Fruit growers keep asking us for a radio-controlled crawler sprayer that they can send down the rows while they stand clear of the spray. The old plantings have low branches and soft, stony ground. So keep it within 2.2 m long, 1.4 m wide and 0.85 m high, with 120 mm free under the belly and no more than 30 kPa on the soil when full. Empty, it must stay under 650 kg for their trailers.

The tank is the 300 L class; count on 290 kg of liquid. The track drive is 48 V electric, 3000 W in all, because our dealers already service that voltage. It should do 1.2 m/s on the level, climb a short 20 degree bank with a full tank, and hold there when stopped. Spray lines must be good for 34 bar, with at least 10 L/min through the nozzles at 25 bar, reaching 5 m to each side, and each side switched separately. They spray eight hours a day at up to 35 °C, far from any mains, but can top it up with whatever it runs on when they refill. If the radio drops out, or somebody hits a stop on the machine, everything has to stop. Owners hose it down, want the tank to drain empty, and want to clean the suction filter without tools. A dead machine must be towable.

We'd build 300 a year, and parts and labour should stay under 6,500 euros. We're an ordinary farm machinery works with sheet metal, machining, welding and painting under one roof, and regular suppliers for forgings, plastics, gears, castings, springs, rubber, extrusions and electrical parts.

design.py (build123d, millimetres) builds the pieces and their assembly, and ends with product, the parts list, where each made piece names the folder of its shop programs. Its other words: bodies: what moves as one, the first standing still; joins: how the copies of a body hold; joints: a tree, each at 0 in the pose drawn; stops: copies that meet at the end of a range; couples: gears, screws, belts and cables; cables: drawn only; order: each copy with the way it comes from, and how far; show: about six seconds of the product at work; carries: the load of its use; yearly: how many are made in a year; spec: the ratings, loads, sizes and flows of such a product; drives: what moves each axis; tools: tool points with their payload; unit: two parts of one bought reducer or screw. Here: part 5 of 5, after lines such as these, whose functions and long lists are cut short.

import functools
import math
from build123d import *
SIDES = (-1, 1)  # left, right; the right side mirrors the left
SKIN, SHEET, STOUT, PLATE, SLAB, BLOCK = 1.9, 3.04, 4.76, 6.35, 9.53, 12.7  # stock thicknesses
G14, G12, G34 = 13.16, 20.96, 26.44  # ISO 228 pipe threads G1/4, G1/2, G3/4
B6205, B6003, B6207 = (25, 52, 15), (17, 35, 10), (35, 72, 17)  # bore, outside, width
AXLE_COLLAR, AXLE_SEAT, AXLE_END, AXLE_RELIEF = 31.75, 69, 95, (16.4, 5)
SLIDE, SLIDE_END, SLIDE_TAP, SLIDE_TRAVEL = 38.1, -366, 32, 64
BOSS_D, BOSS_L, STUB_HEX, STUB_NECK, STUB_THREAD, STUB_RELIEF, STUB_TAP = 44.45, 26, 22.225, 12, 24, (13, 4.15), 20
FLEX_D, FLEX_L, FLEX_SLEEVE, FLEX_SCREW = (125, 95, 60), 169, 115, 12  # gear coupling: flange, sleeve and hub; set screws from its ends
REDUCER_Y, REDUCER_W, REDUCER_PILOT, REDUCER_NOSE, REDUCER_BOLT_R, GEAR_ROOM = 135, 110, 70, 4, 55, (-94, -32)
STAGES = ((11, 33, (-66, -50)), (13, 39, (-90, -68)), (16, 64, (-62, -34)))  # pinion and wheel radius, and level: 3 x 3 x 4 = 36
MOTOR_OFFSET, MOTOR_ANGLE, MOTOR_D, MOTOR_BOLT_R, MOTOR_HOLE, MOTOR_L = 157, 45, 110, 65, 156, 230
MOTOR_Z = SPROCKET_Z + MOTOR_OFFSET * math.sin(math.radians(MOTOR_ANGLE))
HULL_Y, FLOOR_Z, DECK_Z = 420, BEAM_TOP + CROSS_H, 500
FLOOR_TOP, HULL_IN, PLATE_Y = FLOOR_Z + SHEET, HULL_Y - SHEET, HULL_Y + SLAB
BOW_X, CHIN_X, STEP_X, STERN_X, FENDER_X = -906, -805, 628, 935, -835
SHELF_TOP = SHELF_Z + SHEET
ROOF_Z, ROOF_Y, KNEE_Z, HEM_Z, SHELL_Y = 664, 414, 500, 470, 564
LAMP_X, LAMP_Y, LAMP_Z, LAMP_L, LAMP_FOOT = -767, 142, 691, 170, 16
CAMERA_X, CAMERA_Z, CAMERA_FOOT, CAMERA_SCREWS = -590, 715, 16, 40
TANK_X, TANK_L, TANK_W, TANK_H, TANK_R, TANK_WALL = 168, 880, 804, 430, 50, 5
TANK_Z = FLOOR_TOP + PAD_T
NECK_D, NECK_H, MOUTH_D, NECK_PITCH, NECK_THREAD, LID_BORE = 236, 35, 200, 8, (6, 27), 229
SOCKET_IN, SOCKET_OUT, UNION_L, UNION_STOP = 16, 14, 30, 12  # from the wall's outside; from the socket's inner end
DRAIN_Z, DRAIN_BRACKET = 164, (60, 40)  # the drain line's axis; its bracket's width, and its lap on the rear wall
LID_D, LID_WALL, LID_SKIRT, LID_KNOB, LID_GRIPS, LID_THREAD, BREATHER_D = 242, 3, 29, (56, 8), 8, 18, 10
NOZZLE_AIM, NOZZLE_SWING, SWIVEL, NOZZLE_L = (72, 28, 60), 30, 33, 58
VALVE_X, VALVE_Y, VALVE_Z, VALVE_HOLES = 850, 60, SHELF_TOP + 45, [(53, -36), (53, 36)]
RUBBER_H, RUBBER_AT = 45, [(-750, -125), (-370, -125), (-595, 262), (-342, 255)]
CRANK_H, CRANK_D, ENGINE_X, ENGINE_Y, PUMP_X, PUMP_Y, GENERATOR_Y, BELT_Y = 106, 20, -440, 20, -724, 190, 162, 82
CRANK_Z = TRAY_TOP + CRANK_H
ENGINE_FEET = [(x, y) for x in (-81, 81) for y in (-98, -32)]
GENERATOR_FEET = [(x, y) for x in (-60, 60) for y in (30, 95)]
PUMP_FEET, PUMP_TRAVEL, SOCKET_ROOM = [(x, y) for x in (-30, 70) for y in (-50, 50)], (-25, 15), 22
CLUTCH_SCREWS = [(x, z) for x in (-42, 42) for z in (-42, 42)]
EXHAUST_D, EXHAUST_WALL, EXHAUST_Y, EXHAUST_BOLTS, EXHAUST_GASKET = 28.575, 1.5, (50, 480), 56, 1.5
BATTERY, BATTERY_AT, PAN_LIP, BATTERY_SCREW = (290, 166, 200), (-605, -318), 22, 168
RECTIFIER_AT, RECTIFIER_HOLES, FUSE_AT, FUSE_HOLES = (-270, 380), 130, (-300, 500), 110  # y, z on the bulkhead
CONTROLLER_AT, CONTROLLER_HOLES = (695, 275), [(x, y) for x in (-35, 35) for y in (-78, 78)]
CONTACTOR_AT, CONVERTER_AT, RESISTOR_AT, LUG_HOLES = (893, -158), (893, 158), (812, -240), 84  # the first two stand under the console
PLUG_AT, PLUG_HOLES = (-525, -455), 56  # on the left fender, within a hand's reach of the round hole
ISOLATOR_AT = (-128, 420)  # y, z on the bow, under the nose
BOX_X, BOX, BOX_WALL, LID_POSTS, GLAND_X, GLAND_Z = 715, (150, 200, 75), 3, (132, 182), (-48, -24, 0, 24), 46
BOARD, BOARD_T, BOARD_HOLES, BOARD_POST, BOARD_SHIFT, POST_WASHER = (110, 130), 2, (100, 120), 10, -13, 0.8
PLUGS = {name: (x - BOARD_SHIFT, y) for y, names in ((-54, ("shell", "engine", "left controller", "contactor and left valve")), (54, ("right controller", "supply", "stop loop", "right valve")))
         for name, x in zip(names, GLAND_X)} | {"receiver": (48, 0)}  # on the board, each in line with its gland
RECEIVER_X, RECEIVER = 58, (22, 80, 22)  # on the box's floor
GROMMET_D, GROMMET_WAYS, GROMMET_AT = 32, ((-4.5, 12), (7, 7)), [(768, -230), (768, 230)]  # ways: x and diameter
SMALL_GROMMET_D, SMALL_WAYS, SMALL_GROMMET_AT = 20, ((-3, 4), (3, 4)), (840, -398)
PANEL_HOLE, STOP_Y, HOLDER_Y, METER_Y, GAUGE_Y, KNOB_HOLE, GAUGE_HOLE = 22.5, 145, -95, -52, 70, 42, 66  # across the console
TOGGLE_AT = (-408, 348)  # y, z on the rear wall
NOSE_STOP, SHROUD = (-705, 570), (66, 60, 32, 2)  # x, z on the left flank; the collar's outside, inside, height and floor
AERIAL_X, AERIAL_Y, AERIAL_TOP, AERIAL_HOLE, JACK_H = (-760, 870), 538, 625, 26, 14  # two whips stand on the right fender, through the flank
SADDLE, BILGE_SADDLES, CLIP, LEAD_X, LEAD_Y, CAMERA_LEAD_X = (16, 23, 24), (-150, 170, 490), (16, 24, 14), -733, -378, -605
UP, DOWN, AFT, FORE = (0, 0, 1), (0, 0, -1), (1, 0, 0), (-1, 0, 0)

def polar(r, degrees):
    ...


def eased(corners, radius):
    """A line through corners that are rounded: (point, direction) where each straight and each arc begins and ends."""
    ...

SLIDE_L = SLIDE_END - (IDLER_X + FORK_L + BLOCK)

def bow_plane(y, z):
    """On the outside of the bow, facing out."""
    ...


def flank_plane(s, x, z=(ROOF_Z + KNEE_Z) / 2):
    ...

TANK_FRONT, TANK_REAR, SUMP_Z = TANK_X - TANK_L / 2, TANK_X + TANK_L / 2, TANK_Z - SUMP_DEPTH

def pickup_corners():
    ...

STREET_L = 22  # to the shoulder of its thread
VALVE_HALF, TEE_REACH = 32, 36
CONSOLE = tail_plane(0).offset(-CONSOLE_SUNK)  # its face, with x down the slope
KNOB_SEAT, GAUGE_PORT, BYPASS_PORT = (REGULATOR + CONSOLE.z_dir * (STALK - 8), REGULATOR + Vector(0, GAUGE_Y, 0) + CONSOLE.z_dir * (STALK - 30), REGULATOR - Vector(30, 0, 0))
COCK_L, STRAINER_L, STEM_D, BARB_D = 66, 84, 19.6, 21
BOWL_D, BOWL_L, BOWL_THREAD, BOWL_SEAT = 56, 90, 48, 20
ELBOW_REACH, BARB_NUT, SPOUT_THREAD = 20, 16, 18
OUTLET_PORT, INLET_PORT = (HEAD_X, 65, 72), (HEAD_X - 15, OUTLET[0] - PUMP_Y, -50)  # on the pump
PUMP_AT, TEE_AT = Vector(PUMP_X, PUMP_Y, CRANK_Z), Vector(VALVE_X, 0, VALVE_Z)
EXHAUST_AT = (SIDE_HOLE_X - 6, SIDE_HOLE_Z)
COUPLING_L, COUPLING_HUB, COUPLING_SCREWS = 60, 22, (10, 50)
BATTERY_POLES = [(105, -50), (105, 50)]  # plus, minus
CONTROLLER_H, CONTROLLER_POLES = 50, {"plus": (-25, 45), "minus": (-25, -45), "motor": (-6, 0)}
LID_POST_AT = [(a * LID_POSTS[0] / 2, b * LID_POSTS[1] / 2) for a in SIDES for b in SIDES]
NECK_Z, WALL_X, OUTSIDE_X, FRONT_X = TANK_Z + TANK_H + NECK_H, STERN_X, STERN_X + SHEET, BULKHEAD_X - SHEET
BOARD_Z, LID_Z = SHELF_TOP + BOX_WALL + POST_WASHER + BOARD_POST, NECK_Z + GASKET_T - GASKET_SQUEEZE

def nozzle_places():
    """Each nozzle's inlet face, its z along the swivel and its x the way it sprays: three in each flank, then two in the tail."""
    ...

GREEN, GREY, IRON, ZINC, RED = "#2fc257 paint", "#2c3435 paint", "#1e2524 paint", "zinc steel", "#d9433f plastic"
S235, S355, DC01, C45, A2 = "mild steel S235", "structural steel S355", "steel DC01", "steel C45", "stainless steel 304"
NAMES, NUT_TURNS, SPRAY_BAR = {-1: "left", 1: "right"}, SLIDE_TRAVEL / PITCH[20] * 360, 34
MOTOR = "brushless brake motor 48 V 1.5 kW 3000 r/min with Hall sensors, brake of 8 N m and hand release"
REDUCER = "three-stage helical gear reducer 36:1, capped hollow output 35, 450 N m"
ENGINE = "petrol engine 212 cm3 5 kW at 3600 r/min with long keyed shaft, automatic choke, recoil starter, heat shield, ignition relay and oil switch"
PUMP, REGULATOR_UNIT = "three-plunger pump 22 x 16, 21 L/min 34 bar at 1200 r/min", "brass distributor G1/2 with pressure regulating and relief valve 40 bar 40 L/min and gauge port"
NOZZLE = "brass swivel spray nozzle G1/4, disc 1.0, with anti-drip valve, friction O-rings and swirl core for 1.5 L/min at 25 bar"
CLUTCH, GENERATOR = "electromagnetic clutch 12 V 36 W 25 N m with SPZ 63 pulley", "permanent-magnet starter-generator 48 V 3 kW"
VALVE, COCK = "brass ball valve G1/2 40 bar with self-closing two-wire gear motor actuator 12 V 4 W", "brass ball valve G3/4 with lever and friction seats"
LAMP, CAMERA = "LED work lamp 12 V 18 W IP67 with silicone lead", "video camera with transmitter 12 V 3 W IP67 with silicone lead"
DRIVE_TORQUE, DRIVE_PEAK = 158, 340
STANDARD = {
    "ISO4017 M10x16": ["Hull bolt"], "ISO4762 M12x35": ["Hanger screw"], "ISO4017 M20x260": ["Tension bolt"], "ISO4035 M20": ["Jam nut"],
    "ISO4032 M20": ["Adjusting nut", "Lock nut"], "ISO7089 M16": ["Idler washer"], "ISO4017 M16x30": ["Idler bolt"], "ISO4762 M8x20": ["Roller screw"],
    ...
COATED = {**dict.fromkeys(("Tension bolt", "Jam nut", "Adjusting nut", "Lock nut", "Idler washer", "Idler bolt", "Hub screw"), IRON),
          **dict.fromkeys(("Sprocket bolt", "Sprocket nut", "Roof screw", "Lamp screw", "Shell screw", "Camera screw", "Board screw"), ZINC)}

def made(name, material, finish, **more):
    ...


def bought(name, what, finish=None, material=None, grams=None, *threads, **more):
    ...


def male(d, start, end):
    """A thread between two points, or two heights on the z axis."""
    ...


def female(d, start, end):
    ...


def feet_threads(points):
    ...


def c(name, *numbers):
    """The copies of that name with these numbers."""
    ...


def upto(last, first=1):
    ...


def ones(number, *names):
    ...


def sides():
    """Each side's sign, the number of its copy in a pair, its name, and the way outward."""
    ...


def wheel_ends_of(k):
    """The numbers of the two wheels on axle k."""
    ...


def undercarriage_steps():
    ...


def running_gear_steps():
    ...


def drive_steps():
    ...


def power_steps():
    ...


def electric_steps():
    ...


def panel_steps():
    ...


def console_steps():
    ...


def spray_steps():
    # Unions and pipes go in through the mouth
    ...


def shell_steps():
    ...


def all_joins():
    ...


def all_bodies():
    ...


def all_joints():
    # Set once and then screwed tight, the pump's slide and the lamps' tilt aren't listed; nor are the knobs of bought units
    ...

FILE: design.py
def all_flows():
    """From the sump to the pump and to the drain, and from the pump through each valve to a side nozzle and a rear nozzle."""
    pick_up, inlet, outlet = Vector(pickup_corners()[-1]) + Vector(0, 0, 5), PUMP_AT + Vector(INLET_PORT) - Vector(30, 0, 0), PUMP_AT + Vector(OUTLET_PORT)
    flows = [{"of": "water", "bar": 0.1, "in": list(pick_up), "out": list(inlet), "open": {"tank cock": 0}, "shut": {"tank cock": 90}, "bore": 14},
             {"of": "water", "bar": 0.1, "in": [TANK_X, 0, SUMP_Z], "out": [STERN_X + 30, 0, DRAIN_Z], "open": {"drain cock": 90}, "shut": {"drain cock": 0}, "bore": 14}]
    for _, n, name, _ in sides():
        for place in (nozzle_places()[3 * n - 2], nozzle_places()[5 + n]):
            disc_at = (place * Pos(NOZZLE_L - 9, 0, SWIVEL)).position
            flows += [{"of": "water", "bar": SPRAY_BAR, "in": list(outlet), "out": list(disc_at), "open": {f"{name} valve": 0}, "shut": {f"{name} valve": 90}, "bore": 3}]
    return flows


def cable(d, colour, *corners):
    marks = eased(corners, 3.2 * d)
    return {"d": d, "finish": f"{colour} rubber", "through": [["frame", [round(v, 1) for v in point], [round(v, 3) for v in way]] for point, way in marks]}


def from_box(plug, reach, shift=0):
    """From a socket of the control board up, and out through its gland as far as reach."""
    x, y = PLUGS[plug]
    x, z = x + BOX_X + BOARD_SHIFT + shift, SHELF_TOP + GLAND_Z
    return (x, y, BOARD_Z + BOARD_T), (x, y, z), (x, math.copysign(reach, y), z)


def bilge(row, column, front_z, rear_z):
    """Down behind the battery, aft along the left bilge, and up in the tank's corner."""
    y, z, front, rear = 6 - HULL_IN + 10 * column, FLOOR_TOP + 17 - 10 * row, -350 - 25 * row, STEP_X - 20 + 10 * row
    return (front, y, front_z), (front, y, z), (rear, y, z), (rear, y, rear_z)


def to_plug(shift):
    """Through the last clips under the roof, and in a slack loop to the shell's plug."""
    x, y, z = PLUG_AT[0] + shift, LEAD_Y + shift, ROOF_Z - 7
    return (-440, y, z), (-440, y, 540), (x, y, 540), (x, y - 22, 600), (x, PLUG_AT[1], 590), (x, PLUG_AT[1], DECK_Z + 40)


def under_roof(shift):
    """Through the roof's clips, round the silencer."""
    x, z = LEAD_X + shift, ROOF_Z - 7
    return (x, -30, z), (x, -320, z), (-680, LEAD_Y + shift, z), *to_plug(shift)


def pole(s, which, z=SHELF_TOP + CONTROLLER_H, dx=0):
    x, y = CONTROLLER_POLES[which]
    return CONTROLLER_AT[0] + x + dx, s * CONTROLLER_AT[1] + y, z


def onto(point, z):
    """Down on a terminal from that height."""
    return (point[0], point[1], z), point


def down_grommet(k, way, top, bottom):
    x, y = GROMMET_AT[k]
    return (x + GROMMET_WAYS[way][0], y, top), (x + GROMMET_WAYS[way][0], y, bottom)


def under_console(y, depth, down=0):
    """A point that far under its face, and that far down its slope."""
    return CONSOLE.from_local_coords((down, y, -depth))


def on_isolator(k, depth):
    return bow_plane(*ISOLATOR_AT).from_local_coords((14 * k, 0, -SHEET - depth))


def to_aerial(x, y):
    """From the receiver, out through the gland at x that it shares."""
    x, z = BOX_X + x + 2.5, SHELF_TOP + GLAND_Z
    return *onto((BOX_X + RECEIVER_X, y, SHELF_TOP + BOX_WALL + RECEIVER[2]), 497)[::-1], (x, y, 497), (x, 75, z), (x, 140, z)

def all_cables():
    plus, minus = [(BATTERY_AT[0] + x, BATTERY_AT[1] + y, FLOOR_TOP + SHEET + BATTERY[2] + 12) for x, y in BATTERY_POLES]
    fuse_out, fuse_in = [(FRONT_X - 56, FUSE_AT[0] + k * 30, FUSE_AT[1]) for k in SIDES]
    stud_in, stud_out = [(CONTACTOR_AT[0], CONTACTOR_AT[1] + k * 14, SHELF_TOP + 72) for k in SIDES]
    toggle_in, toggle_out = [(SMALL_GROMMET_AT[0] + x, SMALL_GROMMET_AT[1]) for x, _ in SMALL_WAYS[::-1]]
    junction, converter, lug, boot, jack = ENGINE_X + 98, SHELF_TOP + 34, SHELF_TOP + CONTROLLER_H - 3, SHELF_TOP + 66, DECK_Z + JACK_H / 2
    receiver, stop_plug = SHELF_TOP + BOX_WALL + RECEIVER[2], (BOX_X + BOARD_SHIFT + PLUGS["stop loop"][0] + 3, PLUGS["stop loop"][1], BOARD_Z + BOARD_T)
    cables = [
        cable(18, "black", (ENGINE_X + 30, 195, 470), (-315, 195, 470), (-315, -80, 470), (-315, -170, 380), (-315, -215, 380)),  # generator to its controller
        cable(8, "red", (FRONT_X - 24, fuse_in[1], 425), (FRONT_X - 24, fuse_in[1], FUSE_AT[1] - 42)),  # generator controller to its fuse
        cable(8, "black", (FRONT_X - 42, minus[1], 395), (-420, minus[1], 395), (-420, minus[1], 470), *onto(minus, 470)),  # generator controller to battery
        cable(8, "red", *onto(plus, 465)[::-1], (-760, plus[1], 465), on_isolator(-1, 110), on_isolator(-1, 44)),  # battery to isolator
        cable(8, "red", on_isolator(1, 44), on_isolator(1, 145), (-735, fuse_in[1], FUSE_AT[1]), fuse_in),  # isolator to fuse box
        cable(8, "red", fuse_out, (-380, fuse_out[1], 500), *bilge(1, 0, 400, 555), (740, -398, 538), (790, -290, 538), *onto(stud_in, 538)),  # fuse to contactor
        cable(8, "red", *onto(stud_out, 535)[::-1], (700, stud_out[1], 535), *onto(pole(-1, "plus"), 535)),  # contactor to left controller
        cable(8, "black", (minus[0], minus[1] - 9, 425), (minus[0], -318, 434), (-430, -330, 434), *bilge(1, 1, 340, 535), *onto(pole(-1, "minus"), 535)),  # battery to left controller
        cable(8, "red", pole(-1, "plus", lug, -8), pole(-1, "plus", lug, -53), pole(1, "plus", lug, -53), pole(1, "plus", lug, -8)),  # on to the right controller
        cable(8, "black", pole(-1, "minus", lug, -8), pole(-1, "minus", lug, -40), (630, -270, 462), (630, 180, 462), pole(1, "minus", lug, -40), pole(1, "minus", lug, -8)),
        *[cable(3, "red", *onto((RESISTOR_AT[0], RESISTOR_AT[1] + 20 * k, SHELF_TOP + 18), 490 - 4 * k)[::-1], (RESISTOR_AT[0] + 8 - 8 * k, stud[1], boot), (stud[0] - 10, stud[1], boot))
          for k, stud in zip(SIDES, (stud_in, stud_out))],  # pre-charge resistor
        cable(9, "grey", *from_box("engine", 172), (630, -205, 505), (622, -340, 505), *bilge(0, 1, 0, 490)[:0:-1], (-345, -300, 270), (-303, -230, 300), (-303, -66, 300), (-303, -66, 365), (junction, -66, 365)),  # engine loom
        cable(8, "grey", *from_box("shell", 152), (620, -170, 522), (620, -330, 522), (606, -412, 517), *bilge(0, 0, 520, 440)[::-1], (-420, PLUG_AT[1], 520), (PLUG_AT[0] + 18, PLUG_AT[1], 520)),  # shell loom
        cable(5, "black", (junction, -30, CRANK_Z), (junction + 20, -30, CRANK_Z), (junction + 20, ENGINE_Y + 3, CRANK_Z), (ENGINE_X + 68, ENGINE_Y + 3, CRANK_Z)),  # engine to clutch
        cable(4, "black", (junction, -90, 410), (-300, -90, 410), (-300, -215, 410)),  # start signal and current limit to the generator controller
        cable(4, "black", *from_box("contactor and left valve", 158, -2.2), (790, CONTACTOR_AT[1], 448), (CONTACTOR_AT[0] - 26, CONTACTOR_AT[1], 448)),  # contactor coil
        cable(4, "black", *from_box("contactor and left valve", 142, 2.2), (800, -130, 515), *onto((VALVE_X + 50, -VALVE_Y, VALVE_Z + 24), 522)),  # left valve
        cable(4, "black", *from_box("right valve", 142, -2.2), (800, 130, 515), *onto((VALVE_X + 50, VALVE_Y, VALVE_Z + 24), 522)),  # right valve
        cable(7, "red", *from_box("supply", 178), (770, 178, 458), (CONVERTER_AT[0] - 32, 178, 458)),  # 12 V from the converter
        cable(5, "yellow", *from_box("stop loop", 160, -2.2), (790, 160, 520), under_console(STOP_Y, 75), under_console(STOP_Y, SHEET + 42)),  # stop loop
        cable(5, "yellow", *[under_console(s * STOP_Y, 33, down) for s, down in ((1, -20), (1, -48), (-1, -48), (-1, -20))]),  # from one stop button to the other
        cable(4, "yellow", *[flank_plane(-1, *NOSE_STOP).from_local_coords((x, 0, -33)) for x in (20, 45)], (NOSE_STOP[0] + 45, PLUG_AT[1], 600),
              *onto((PLUG_AT[0] - 13, PLUG_AT[1], DECK_Z + 40), 600)),  # the nose's stop button to the shell's plug, over the round hole
        cable(3, "yellow", *onto(stop_plug, 472)[::-1], (735, -20, 480), *onto((BOX_X + RECEIVER_X, -20, receiver), 480)),  # stop loop through the receiver's relay
        cable(3, "black", *onto((BOX_X + BOARD_SHIFT + PLUGS["receiver"][0], 0, BOARD_Z + BOARD_T), 480)[::-1], *onto((BOX_X + RECEIVER_X, 0, receiver), 480)),  # board to receiver
        cable(3, "black", *to_aerial(GLAND_X[2], 15), (750, 160, 440), (812, 190, 440), (812, 406, 440), (812, 406, 504), (842, 470, 502), (842, 548, 502), (-720, 548, 502),
              (-735, AERIAL_Y, jack), (AERIAL_X[0] + 9, AERIAL_Y, jack)),  # front aerial
        cable(3, "black", *to_aerial(GLAND_X[3], 32), (770, 150, 440), (820, 185, 440), (820, 395, 440), (AERIAL_X[1], 406, 440), (AERIAL_X[1], 406, jack), (AERIAL_X[1], AERIAL_Y - 8, jack)),  # rear aerial
        cable(4, "red", (stud_in[0] + 10, stud_in[1], boot), (924, stud_in[1], boot), under_console(HOLDER_Y, 32, 50), under_console(HOLDER_Y, 32, 11)),  # contactor's input to control fuse
        cable(4, "red", under_console(HOLDER_Y, 40), under_console(HOLDER_Y, 60, 0), under_console(-130, 62, -30), (815, -270, 565), (815, -370, 562), (*toggle_in, 525), (*toggle_in, 402),
              *onto((WALL_X - 10, TOGGLE_AT[0], TOGGLE_AT[1] + 14), 402)),  # control fuse to toggle
        cable(4, "red", (WALL_X - 22, *TOGGLE_AT), (WALL_X - 40, *TOGGLE_AT), (WALL_X - 45, TOGGLE_AT[0], 394), (*toggle_out, 394), (*toggle_out, 460), (830, -360, 439), (830, 140, 439),
              (CONVERTER_AT[0] - 32, 140, 445)),  # toggle to converter
        cable(4, "black", *onto(pole(1, "minus"), 550)[::-1], (820, 185, 535), *onto((CONVERTER_AT[0] - 14, 180, converter), 530)),  # converter's return
        cable(4, "black", *onto((CONVERTER_AT[0] + 23, 140, converter), 536)[::-1], under_console(METER_Y, 30, 48), under_console(METER_Y, 30, 11)),  # voltmeter
        cable(4, "black", (LAMP_X + 39, -80, 694), (-706, -50, 692), (-680, -8, 684), (-684, 0, 654), *under_roof(-1)),  # left lamp
        cable(4, "black", (LAMP_X + 39, 200, 694), (-706, 170, 694), (-672, 115, 684), (-676, 108, 654), (LEAD_X - 6, 70, 657), *under_roof(-6)[1:]),  # right lamp
        cable(6, "black", (CAMERA_X + SHEET + 0.5, 0, CAMERA_Z), (-566, 0, CAMERA_Z), (-566, 0, 646), (CAMERA_LEAD_X, -35, 650), (CAMERA_LEAD_X, -90, ROOF_Z - 7), (CAMERA_LEAD_X, LEAD_Y + 6, ROOF_Z - 7),
              *to_plug(6)),  # camera
    ]
    for k, s in enumerate(SIDES):
        control, hall = [(CONTROLLER_AT[0] + 22, s * (CONTROLLER_AT[1] + y), SHELF_TOP + CONTROLLER_H) for y in (-45, 45)]
        cables += [cable(12, "orange", *onto(pole(s, "motor"), 532)[::-1], *down_grommet(k, 0, 532, MOTOR_Z + 28)),  # motor
                   cable(7, "black", *onto(hall, 510)[::-1], *down_grommet(k, 1, 510, MOTOR_Z + 28)),  # Hall sensors and brake
                   cable(6, "grey", *from_box(f"{NAMES[s]} controller", 150), (control[0], s * 190, 515), *onto(control, 515))]  # speed, direction and enable
    return cables


product = {
    "name": "Radio-controlled crawler orchard sprayer",
    "yearly": 300,
    "pieces": {
        **{k: v for name in ("Track beam", "Mount pad", "Sleeve stand", "Guide sleeve", "Thrust post", "Gusset", "Fork bridge", "Fork arm")
           for k, v in made(name, S235, IRON).items()},
        **made("Cross member", S355, IRON),
        **{k: v for name in ("Hull floor", "Left hull side", "Right hull side", "Rear wall", "Bulkhead", "Drive plate", "Reducer plate", "Nozzle bracket", "Hull bracket", "Battery pan",
                             "Battery strap", "Engine tray", "Tank strap", "Clamp stand", "Shell hoop", "Hoop foot") for k, v in made(name, S235, GREY).items()},
        **{k: v for name in ("Shell roof", "Left flank", "Right flank", "Shell corner") for k, v in made(name, DC01, GREEN).items()},
        **{k: v for name in ("Road wheel", "Idler", "Wheel hanger") for k, v in made(name, "ductile iron", IRON).items()},
        **made("Bearing carrier", "cast iron", IRON), **made("Pump pulley", "cast iron", IRON),
        **{k: v for name in ("Idler axle", "Drive shaft") for k, v in made(name, C45, "blackened steel").items()},
        **{k: v for name in ("Idler spacer", "Short spacer", "Long spacer", "Bearing spacer") for k, v in made(name, S235, ZINC).items()},
        **made("Wheel axle", C45, "blackened steel", threads=[male(20, k * (AXLE_SEAT + AXLE_RELIEF[1]), k * AXLE_END) for k in SIDES]),
        **made("Slide bar", S235, IRON, threads=[female(20, SLIDE_L, SLIDE_L - SLIDE_TAP)]),
        **made("Roller boss", S235, GREY, threads=[female(16, 0, BOSS_L)]),
        **made("Roller axle", C45, "blackened steel", threads=[male(16, -STUB_NECK - STUB_THREAD, -STUB_NECK - STUB_RELIEF[1])]),
        **made("Carrier wheel", "PA6", "#d8dab2 plastic"), **made("Sprocket", "wear steel 450 HB", IRON), **made("Sprocket hub", C45, IRON), **made("Hub cap", S235, IRON),
        **made("Belt guard", DC01, "yellow paint"), **made("Lamp bracket", DC01, "black paint"), **made("Camera bracket", DC01, ZINC),
        **{k: v for name in ("Exhaust flange", "Tail pipe", "Manifold", "Riser") for k, v in made(name, A2, "stainless steel").items()},
        **made("Tank", "HDPE", "#97a19b plastic"),
        **made("Pick-up", A2, "stainless steel"),
        **made("Lid gasket", "foam", "black rubber"), **made("Tank pad", "rubber EPDM", "black rubber"), **made("Control board", "FR4", "green plastic"),
        **made("Agitator pipe", A2, "stainless steel"),
        **made("Post sleeve", S235, IRON), **made("Roller doubler", S235, GREY), **made("Pipe stay", A2, "stainless steel"), **made("Skid plate", S235, GREY),
        **made("Reducer shaft", C45, "blackened steel"), **made("Sump guard", S235, IRON), **made("Coupling guard", DC01, "yellow paint"), **made("Service hatch", DC01, GREEN),
        **{k: v for name in ("Tow eye", "Drain bracket", "Shelf gusset", "Console") for k, v in made(name, S235, GREY).items()},
        **bought("Track", "rubber track 180 x 72 x 52 with steel cords and core bars", "#4a4845 rubber", "rubber", 35000),
        **{k: v for name, size in (("Idler", 6205), ("Roller", 6003)) for ring in ("inner", "outer") for k, v in bought(f"{name} bearing {ring}", f"BEARING {size}").items()},
        # A stone under one wheel of the full machine puts 8.3 kN on the nearer bearing, whose static rating is 33 kN
        **{k: v for ring, grams in (("inner", 100), ("outer", 50))
           for k, v in bought(f"Wheel bearing {ring}", "taper roller bearing 30205 25 x 52 x 16.25", "steel", "bearing steel 100Cr6", grams).items()},
        **bought("Drive bearing inner", "ball bearing 6207-2RS 35 x 72 x 17", "steel", "bearing steel 100Cr6", 95),
        **bought("Drive bearing outer", "ball bearing 6207-2RS 35 x 72 x 17", "steel", "bearing steel 100Cr6", 195),
        **bought("Wheel shim", "steel shim washer 25 x 32, picked from 0.3 to 1.4 in steps of 0.1", "steel", "spring steel"),
        **bought("Wheel seal", "double-lip shaft seal 35 x 52 x 6", "black rubber", "rubber NBR", 14),
        **{k: v for name in ("Hanger circlip", "Idler circlip") for k, v in bought(name, "circlip DIN 472 52 x 2", "blackened steel", "spring steel", 8, flexible=True).items()},
        **bought("Drive circlip", "circlip DIN 472 72 x 2.5", "blackened steel", "spring steel", 18, flexible=True),
        **bought("Shaft seal", "double-lip shaft seal 55 x 72 x 8", "black rubber", "rubber NBR", 24), **bought("Support washer", "support washer DIN 988 35 x 45 x 2.5", "steel", "spring steel"),
        **bought("Gear coupling", "sealed double-engagement gear coupling 630 N m, offset to 1.9, bores 35 with keyways", "blackened steel", C45, 5900,
                 *[female(8, (-FLEX_D[2] / 2, 0, z), (-B6207[0] / 2, 0, z)) for z in (FLEX_SCREW, FLEX_L - FLEX_SCREW)]),
        **bought("Drive key", "parallel key DIN 6885 A 10 x 8 x 45", "steel", C45), **bought("Wide washer", "wide washer 21 x 60 x 4", ZINC, S235),
        **bought("Roller washer", "washer DIN 6340 M8", "blackened steel", C45), **bought("Cap nut", "self-locking flanged cap nut M20 with nylon insert", ZINC, S235, None, female(20, 0, 23)),
        **{k: v for size, names in STANDARD.items() for name in names for k, v in bought(name, size, COATED.get(name)).items()},
        **bought("Reducer case", REDUCER, GREY, "cast iron", 10000, *[female(10, (*polar(REDUCER_BOLT_R, 45 + 90 * k), 0), (*polar(REDUCER_BOLT_R, 45 + 90 * k), -22)) for k in range(4)],
                 *[female(8, (MOTOR_OFFSET + x, y, 0), (MOTOR_OFFSET + x, y, -18)) for x, y in (polar(MOTOR_BOLT_R, 90 * k) for k in range(4))]),
        **bought("Reducer output", REDUCER, "steel", C45, 3600), **bought("Reducer input", REDUCER, "steel", C45, 350),
        **bought("First layshaft", REDUCER, "steel", C45, 600), **bought("Second layshaft", REDUCER, "steel", C45, 1000),
        **bought("Motor stator", MOTOR, IRON, "aluminium A380", 5500), **bought("Motor rotor", MOTOR, "steel", C45, 2300), **bought("Hall sensor ring", MOTOR, "green plastic", "FR4", 20),
        **bought("Motor brake", MOTOR, ZINC, S235, 1300), **bought("Motor cowl", MOTOR, GREY, DC01, 230),
        **bought("Engine mount", "anti-vibration bobbin mount 50 x 45 M10", "black rubber", "rubber NR", 170, male(10, 0, -18), male(10, RUBBER_H, RUBBER_H + 18)),
        **bought("Engine", ENGINE, "aluminium", "aluminium A380", 10000, *feet_threads(ENGINE_FEET), *[female(6, (x, 0, z), (x, -14, z)) for x, z in CLUTCH_SCREWS]),
        **bought("Crankshaft", ENGINE, "steel", C45, 4300), **bought("Engine cowl", ENGINE, "black paint", DC01, 1500), **bought("Fuel tank", ENGINE, "black paint", DC01, 1200),
        **bought("Fuel cap", ENGINE, "#3a3f42 plastic", "PA6", 60), **bought("Exhaust gasket", "exhaust gasket 26 with holes 56 apart", "copper", "copper"),
        **bought("Silencer", ENGINE, "black paint", DC01, 1100, *[female(8, *[(EXHAUST_AT[0] - ENGINE_X, EXHAUST_Y[0] - ENGINE_Y - y, EXHAUST_AT[1] - CRANK_Z + k * EXHAUST_BOLTS / 2) for y in (0, 14)]) for k in SIDES]),
        **bought("Heat shield", ENGINE, ZINC, DC01, 240), **bought("Clutch field", CLUTCH, ZINC, S235, 1100), **bought("Clutch pulley", CLUTCH, "blackened steel", S235, 1700),
        **bought("Coupling", "jaw coupling 55 x 60 with wrap-round spider, shaft gap 16, bores 20 with keyways", "aluminium", "aluminium 6061-T6", 330, *[female(8, (-26, 0, z), (-10, 0, z)) for z in COUPLING_SCREWS]),
        **bought("Generator", GENERATOR, "aluminium", "aluminium A380", 9000, *feet_threads(GENERATOR_FEET)), **bought("Generator rotor", GENERATOR, "steel", C45, 4500),
        **bought("Pump case", PUMP, "#b3261e paint", "aluminium A380", 4600, *feet_threads(PUMP_FEET)), **bought("Pump crank", PUMP, "steel", C45, 1300),
        **bought("Pump head", PUMP, "brass", "brass CW617N", 3900, female(G12, OUTLET_PORT, Vector(OUTLET_PORT) - Vector(0, 13, 0))),
        **bought("Regulator knob", REGULATOR_UNIT, "black plastic", "PA6", 100, male(10, 0, -10)),
        **bought("Pressure gauge", "pressure gauge 63, 60 bar, G1/4 at the back, IP65", "chrome", "stainless steel 304", 200, male(G14, 0, -10)),
        **bought("V-belt", "cogged V-belt XPZ 962", "black rubber", "rubber CR", 70),
        **bought("Battery", "LiFePO4 battery 48 V 30 Ah with protection board, thermistor and terminal covers, 200 A peak", "#20242a plastic", "ABS", 14000),
        **bought("Generator controller", "starter-generator controller with charge regulator 48 V 60 A and input for a 40 A limit, potted, IP67", "aluminium", "aluminium 6063-T6", 700),
        **bought("Main fuse", "fuse box IP67 with bolt-down fuses 100 A and 80 A, 80 V", "black plastic", "PA6", 320), **bought("Shell socket", "keyed six-pole socket with plug 12 V 10 A IP67", "black plastic", "PA6", 40),
        **bought("Motor controller", "brushless motor controller 48 V 40 A, 80 A peak, IP65, with brake output and terminal covers", "black anodised aluminium", "aluminium A380", 1100),
        **bought("Contactor", "sealed contactor 200 A IP67 with terminal boots, coil 12 V 6 W", "black plastic", "PA6", 450),
        **bought("Pre-charge resistor", "resistor 100 ohm 50 W, potted in aluminium, with leads, IP65", "aluminium", "aluminium 6063-T6", 70),
        **bought("Converter", "DC-DC converter 48 V to 12 V 10 A, short-circuit proof, IP67", "aluminium", "aluminium A380", 300),
        **bought("Control box", "enclosure 200 x 150 x 80 IP65", "light grey plastic", "ABS", 300, *[female(4, (x, y, BOX[2]), (x, y, BOX[2] - 14)) for x, y in LID_POST_AT],
                 *[{**female(16, (x, s * BOX[1] / 2, GLAND_Z), (x, s * (BOX[1] / 2 - BOX_WALL), GLAND_Z)), "pitch": 1.5} for s in SIDES for x in GLAND_X]),
        **bought("Box lid", "cover for enclosure 200 x 150", "light grey plastic", "ABS", 130),
        **bought("Board post", "hexagon spacer M4 x 10, male and female", "brass", "brass C360", None, male(4, 0, -10), female(4, BOARD_POST, 2)),
        **bought("Receiver", "2.4 GHz two-aerial radio receiver 5 V with fail-safe and its own stop relay 10 A", "black plastic", "ABS", 45),
        **{k: v for name, d in (("Grommet", GROMMET_D), ("Small grommet", SMALL_GROMMET_D))
           for k, v in bought(name, f"membrane grommet IP67 for hole {d}", "black rubber", "rubber EPDM").items()},
        **bought("Stop button", "emergency stop mushroom head 22 mm IP67", RED, "PA6", 35, male(22, -SHEET, -SHEET - 12)),
        **bought("Stop contacts", "normally closed contact block 10 A, sealed IP67, with potted leads", "black plastic", "PA6", 40, female(22, 0, -14)),
        **bought("Stop guard", "protective collar 66 x 32 for 22 mm emergency stop", "yellow plastic", "PA6"),
        **bought("Isolator", "battery isolator switch 48 V 200 A IP67 with terminal boots", RED, "PA6", 160, male(22, 0, 16)), **bought("Voltmeter", "panel voltmeter 22 mm 100 V IP67", "black plastic", "ABS", 20, male(22, 0, -20)),
        **bought("Control fuse", "fuse 5 A 125 V DC in panel holder 22 mm IP67", "black plastic", "PA6", 25, male(22, 0, -16)),
        **bought("Cable saddle", "self-adhesive cable saddle 23 x 24", "black plastic", "PA6"), **bought("Roof clip", "weld-on steel cable clip 24 x 14", GREEN, DC01),
        **bought("Hatch screw", "knurled thumb screw DIN 464 M6 x 10", "stainless steel", A2, None, male(6, 0, -10)),
        **bought("Panel nut", "panel nut M22 x 1", "black plastic", "PA6", None, female(22, 0, 5)),
        **bought("Aerial jack", "aerial foot with M6 stud and PTFE coaxial lead", "brass", "brass C360", None, male(6, 0, -10), male(6, JACK_H, JACK_H + 7)),
        **bought("Aerial", "flexible 2.4 GHz whip aerial", "black plastic", "ABS", 12, female(6, 0, 9)),
        **bought("Toggle switch", "sealed toggle switch 48 V 6 A IP67 with potted leads", "chrome", "brass C360", 22, male(12, 0, 11)), **bought("Toggle nut", "switch nut M12 x 0.75", "chrome", "brass C360", None, female(12, 0, 3)),
        **bought("Tank socket", "spin-weld tank socket G3/4", "#97a19b plastic", "HDPE", None, female(G34, SOCKET_OUT, -SOCKET_IN)),
        **bought("Pipe union", "compression union G3/4 for pipe 21.3", "stainless steel", A2, None, male(G34, 0, -12)),
        **bought("Agitator jet", "venturi agitator with jet 4 and compression end for pipe 21.3", "black plastic", "PP"),
        **bought("Drain elbow", "flush spin-weld tank elbow with barb 19", "#97a19b plastic", "HDPE"),
        **bought("Drain barb", "hose barb 19 with G3/4 nut", "brass", "brass CW617N", None, female(G34, 0, 13)),
        **bought("Drain spout", "hose barb 19 with long G3/4 thread", "brass", "brass CW617N", None, male(G34, 0, -SPOUT_THREAD)),
        **bought("Tank lid", "screw-on tank lid with moulded buttress thread 236 x 8 and blunt start", "#1557c4 plastic", "PP", None, female(NECK_D, -LID_SKIRT, LID_THREAD - LID_SKIRT)),
        **bought("Neck ring", "weld-on tank neck with moulded buttress thread 236 x 8 and blunt start", "#97a19b plastic", "HDPE", None, male(NECK_D, *NECK_THREAD)),
        **bought("Strap liner", "self-adhesive EPDM sponge strip 40 x 10, cut to 1050", "black rubber", "foam"),
        **bought("Filling basket", "tank filling basket 200", "white plastic", "PP"), **bought("Tank chock", "EPDM sponge strip 60 x 24, cut to 300", "black rubber", "foam"),
        **bought("Lid breather", "push-in tank breather for hole 10, with splash valve", "#1557c4 rubber", "rubber EPDM"),
        **bought("Tank cock", COCK, "brass", "brass CW617N", 280, male(G34, 0, -12), female(G34, COCK_L, COCK_L - 13)), **bought("Cock ball", COCK, "red paint", "brass CW617N", 90),
        **bought("Strainer", "head of a suction strainer G3/4", "black plastic", "PP", 90, male(G34, 0, -12),
                 male(BOWL_THREAD, *[(0, BOWL_SEAT + y, STRAINER_L / 2) for y in (0, 12)])),
        **bought("Strainer bowl", "strainer bowl with 50 mesh element and seal", "black plastic", "PP", 70, female(BOWL_THREAD, 0, 16)),
        **bought("Hose clip", "worm-drive hose clip 20-32", "stainless steel", "stainless steel 304"),
        **bought("Return tail", "swivel crimp hose tail G3/4 x 10", "brass", "brass CW617N", None, male(G34, 0, -12)),
        **bought("Pressure tail", "swivel crimp hose tail G1/2 x 10", "brass", "brass CW617N", None, male(G12, 0, -12)),
        **bought("Nozzle tail", "swivel crimp hose tail G1/4 x 10", "brass", "brass CW617N", None, male(G14, 0, -12)),
        **bought("Hose elbow", "swivel crimp hose elbow G1/4 x 10", "brass", "brass CW617N", None, female(G14, -15, -5)),
        **bought("Street elbow", "street elbow G1/4", "brass", "brass CW617N", None, female(G14, -15, -5), male(G14, (STREET_L, 0, 0), (STREET_L + 10, 0, 0))),
        **bought("Suction hose", "wire-reinforced suction hose 19 x 27, least bend radius 50", "#5aa86a rubber", "rubber EPDM"),
        **bought("Drain hose", "wire-reinforced hose 19 x 27, cut to 660", "black rubber", "rubber EPDM"),
        **{k: v for name in ("Bypass hose", "Pressure hose", "Left feed hose", "Right feed hose", "Left rear hose", "Right rear hose")
           for k, v in bought(name, f"braided spray hose 10 x 18, 60 bar, cut as {name.lower()}", "black rubber", "rubber EPDM").items()},
        **bought("Distributor", REGULATOR_UNIT, "brass", "brass CW617N", None, *[male(G12, (0, s * (VALVE_Y - VALVE_HALF), 0), (0, s * (VALVE_Y - VALVE_HALF + 12), 0)) for s in SIDES],
                 female(G12, (-TEE_REACH, VALVE_Y - VALVE_HALF, 0), (-TEE_REACH, VALVE_Y - VALVE_HALF - 14, 0)), female(G12, BYPASS_PORT, BYPASS_PORT + Vector(13, 0, 0)),
                 female(G14, GAUGE_PORT, GAUGE_PORT - CONSOLE.z_dir * 11), female(10, KNOB_SEAT, KNOB_SEAT - CONSOLE.z_dir * 11)),
        **bought("Spray valve", VALVE, "brass", "brass CW617N", 480, *[female(G12, (0, s * VALVE_HALF, 0), (0, s * (VALVE_HALF - 14), 0)) for s in SIDES]),
        **bought("Valve ball", VALVE, "chrome", "stainless steel 304", 45), **bought("Pipe clamp", "pipe clamp half DIN 3015 for 13.5", "#1e2524 plastic", "PP"),
        **bought("Nozzle swivel", NOZZLE, "brass", "brass CW617N", None, female(G14, 0, 12)), **bought("Nozzle head", NOZZLE, "brass", "brass CW617N", None, male(12, (NOZZLE_L - 12, 0, 0), (NOZZLE_L - 7, 0, 0))),
        **bought("Nozzle cap", NOZZLE, "chrome", A2, None, female(12, 0, 6)),
        **{k: v for name, length in (("Port trim", 510), ("Fuel trim", 780), ("Lid trim", 970), ("Console trim", 890))
           for k, v in bought(name, f"clip-on U edge trim 13 x 6, cut to {length}", RED, "TPE").items()},
        **bought("Lamp", LAMP, "#666a6e paint", "aluminium 6063-T6", 480, *[female(6, (0, k * LAMP_L / 2, 0), (0, k * (LAMP_L / 2 - 12), 0)) for k in SIDES]), **bought("Lamp lens", LAMP, "clear", "PC"),
        **bought("Camera base", CAMERA, "black plastic", "ABS", 50, *[female(4, (0, k * CAMERA_SCREWS / 2, 0), (-12, k * CAMERA_SCREWS / 2, 0)) for k in SIDES]),
        **bought("Camera", CAMERA, "#a9adaa paint", "aluminium A380", 160),
    },
    "bodies": all_bodies(),
    "joins": all_joins(),
    "joints": all_joints(),
    "stops": [stop for _, n, name, _ in sides() for stop in ({"joint": f"{name} tension", "at": 0, "between": ones(n, "Lock nut", "Post sleeve")},
                                                             {"joint": f"{name} tension", "at": SLIDE_TRAVEL, "between": ones(n, "Adjusting nut", "Post sleeve")},
                                                             {"joint": f"{name} adjuster", "at": NUT_TURNS, "between": ones(n, "Adjusting nut", "Jam nut")})],
    "couples": [couple for _, n, name, _ in sides() for couple in (
        *[{"follows": f"{name} {fast}", "drive": f"{name} {slow}", "ratio": -wheel / pinion, "between": ones(n, *pair), "unit": True} for (pinion, wheel, _), (fast, slow, *pair) in zip(STAGES[::-1], (
            ("second layshaft", "drive", "Second layshaft", "Reducer output"), ("first layshaft", "second layshaft", "First layshaft", "Second layshaft"),
            ("rotor", "first layshaft", "Reducer input", "First layshaft")))],
        {"follows": f"{name} idler", "drive": f"{name} drive", "between": ones(n, "Idler", "Sprocket"), "belt": f"Track-{n}"},
        *[{"follows": f"road wheel {k}", "drive": f"{name} drive", "between": [f"Road wheel-{wheel_ends_of(k)[0]}", f"Sprocket-{n}"], "belt": f"Track-{n}"} for k in upto(6 * n, 6 * n - 5)],
        *[{"follows": f"roller {k}", "drive": f"{name} drive", "between": [f"Carrier wheel-{k}", f"Sprocket-{n}"], "belt": f"Track-{n}"} for k in (2 * n - 1, 2 * n)])]
    + [{"follows": "pump", "drive": "engine", "between": ones(1, "Pump pulley", "Clutch pulley"), "belt": "V-belt-1"}],
    # Track drives: 4.8 N m at 3000 r/min through 36:1 at 92%, and 10.3 N m at the controller's 80 A; 83 r/min on 12 links of 72 is 1.2 m/s
    "drives": [*[{"joint": f"{name} drive", "by": ones(n, "Motor stator", "Motor rotor"), "rated": DRIVE_TORQUE, "peak": DRIVE_PEAK, "speed": 500, "brake": True} for _, n, name, _ in sides()],
               *[{"joint": f"{name} valve", "by": ones(n, "Spray valve", "Valve ball"), "rated": 2, "peak": 3, "speed": 30} for _, n, name, _ in sides()],
               {"joint": "engine", "by": ones(1, "Engine", "Crankshaft"), "rated": 12, "peak": 14, "speed": 20400}],
    "tools": [{"on": "Tank-1", "at": [TANK_X, 0, TANK_Z + TANK_H / 2], "payload_kg": 290}],
    "carries": [{"on": ["Tank-1"], "newtons": 2850}],
    # Supply rails
    #   48 V, 100 A: battery (30 Ah) > isolator > fuse box > 100 A fuse > contactor > both motor controllers, on 16 mm2.
    #   48 V, 60 A: generator (3 kW) > 3 x 16 mm2 > its controller > 80 A fuse > the fuse box's input, so the isolator cuts the starter too.
    #   A resistor of 100 ohm across the contactor keeps the controllers' capacitors charged; its 0.5 A can neither lift a brake nor turn a motor.
    #   12 V, 10 A: the contactor's input > 5 A fuse > toggle switch > converter > control board; the voltmeter reads the converter's input.
    #   5 V, 0.1 A: the board's processor module > receiver, which has a coaxial cable to each aerial.
    # Loads and inputs
    #   Track motors, 40 A and 80 A peak: each from its controller by a 3 x 6 mm2 cable; Hall sensors and brake by an 8-core cable beside it.
    #   The controllers take speed, direction and enable from the board; the motors' fans sit on their shafts.
    #   Board outputs: contactor coil, left and right valve, each by a 2-core cable; clutch, ignition relay and start signal by the engine loom,
    #   which brings back the oil switch; the clutch's wire also holds the generator controller to 40 A; lamps and camera by the shell loom and its plug,
    #   which also bring the nose's stop button into the loop, ahead of the tail's.
    #   All three stop buttons and the receiver's stop relay lie in series and feed every output but the lamps: open, the contactor drops, the brakes close,
    #   spray and ignition stop, whatever the processor does.
    "cables": all_cables(),
    "order": [*undercarriage_steps(), *running_gear_steps(), *panel_steps(), *drive_steps(), *power_steps(), *electric_steps(), *spray_steps(), *console_steps(), *shell_steps()],
    "show": [{"move": {"left drive": 360, "right drive": 360, "engine": 1440}, "seconds": 2, "steady": True},
             {"move": {"left drive": 540, "right drive": 180, "engine": 2880, "left valve": 90, "right valve": 90}, "seconds": 1.5, "steady": True},
             {"light": True, "seconds": 0.5},
             {"move": {**{f"nozzle {k}": 25 for k in upto(8)}, "left valve": 0, "right valve": 0, "left drive": 900, "right drive": 540, "engine": 4320}, "seconds": 2, "steady": True}],
    "spec": {"size": [1970, 1260, 750], "grams": 540000, "volts": 48, "watts": 3000, "flows": all_flows(),
             "loads": [{"on": "Tank-1", "newtons": 2850, "way": list(DOWN)}, *[{"joint": f"{name} drive", "newton_metres": DRIVE_PEAK} for name in NAMES.values()],
                       *[{"in": copy, "bar": SPRAY_BAR} for copy in c("Manifold", 1, 2)]]},
}
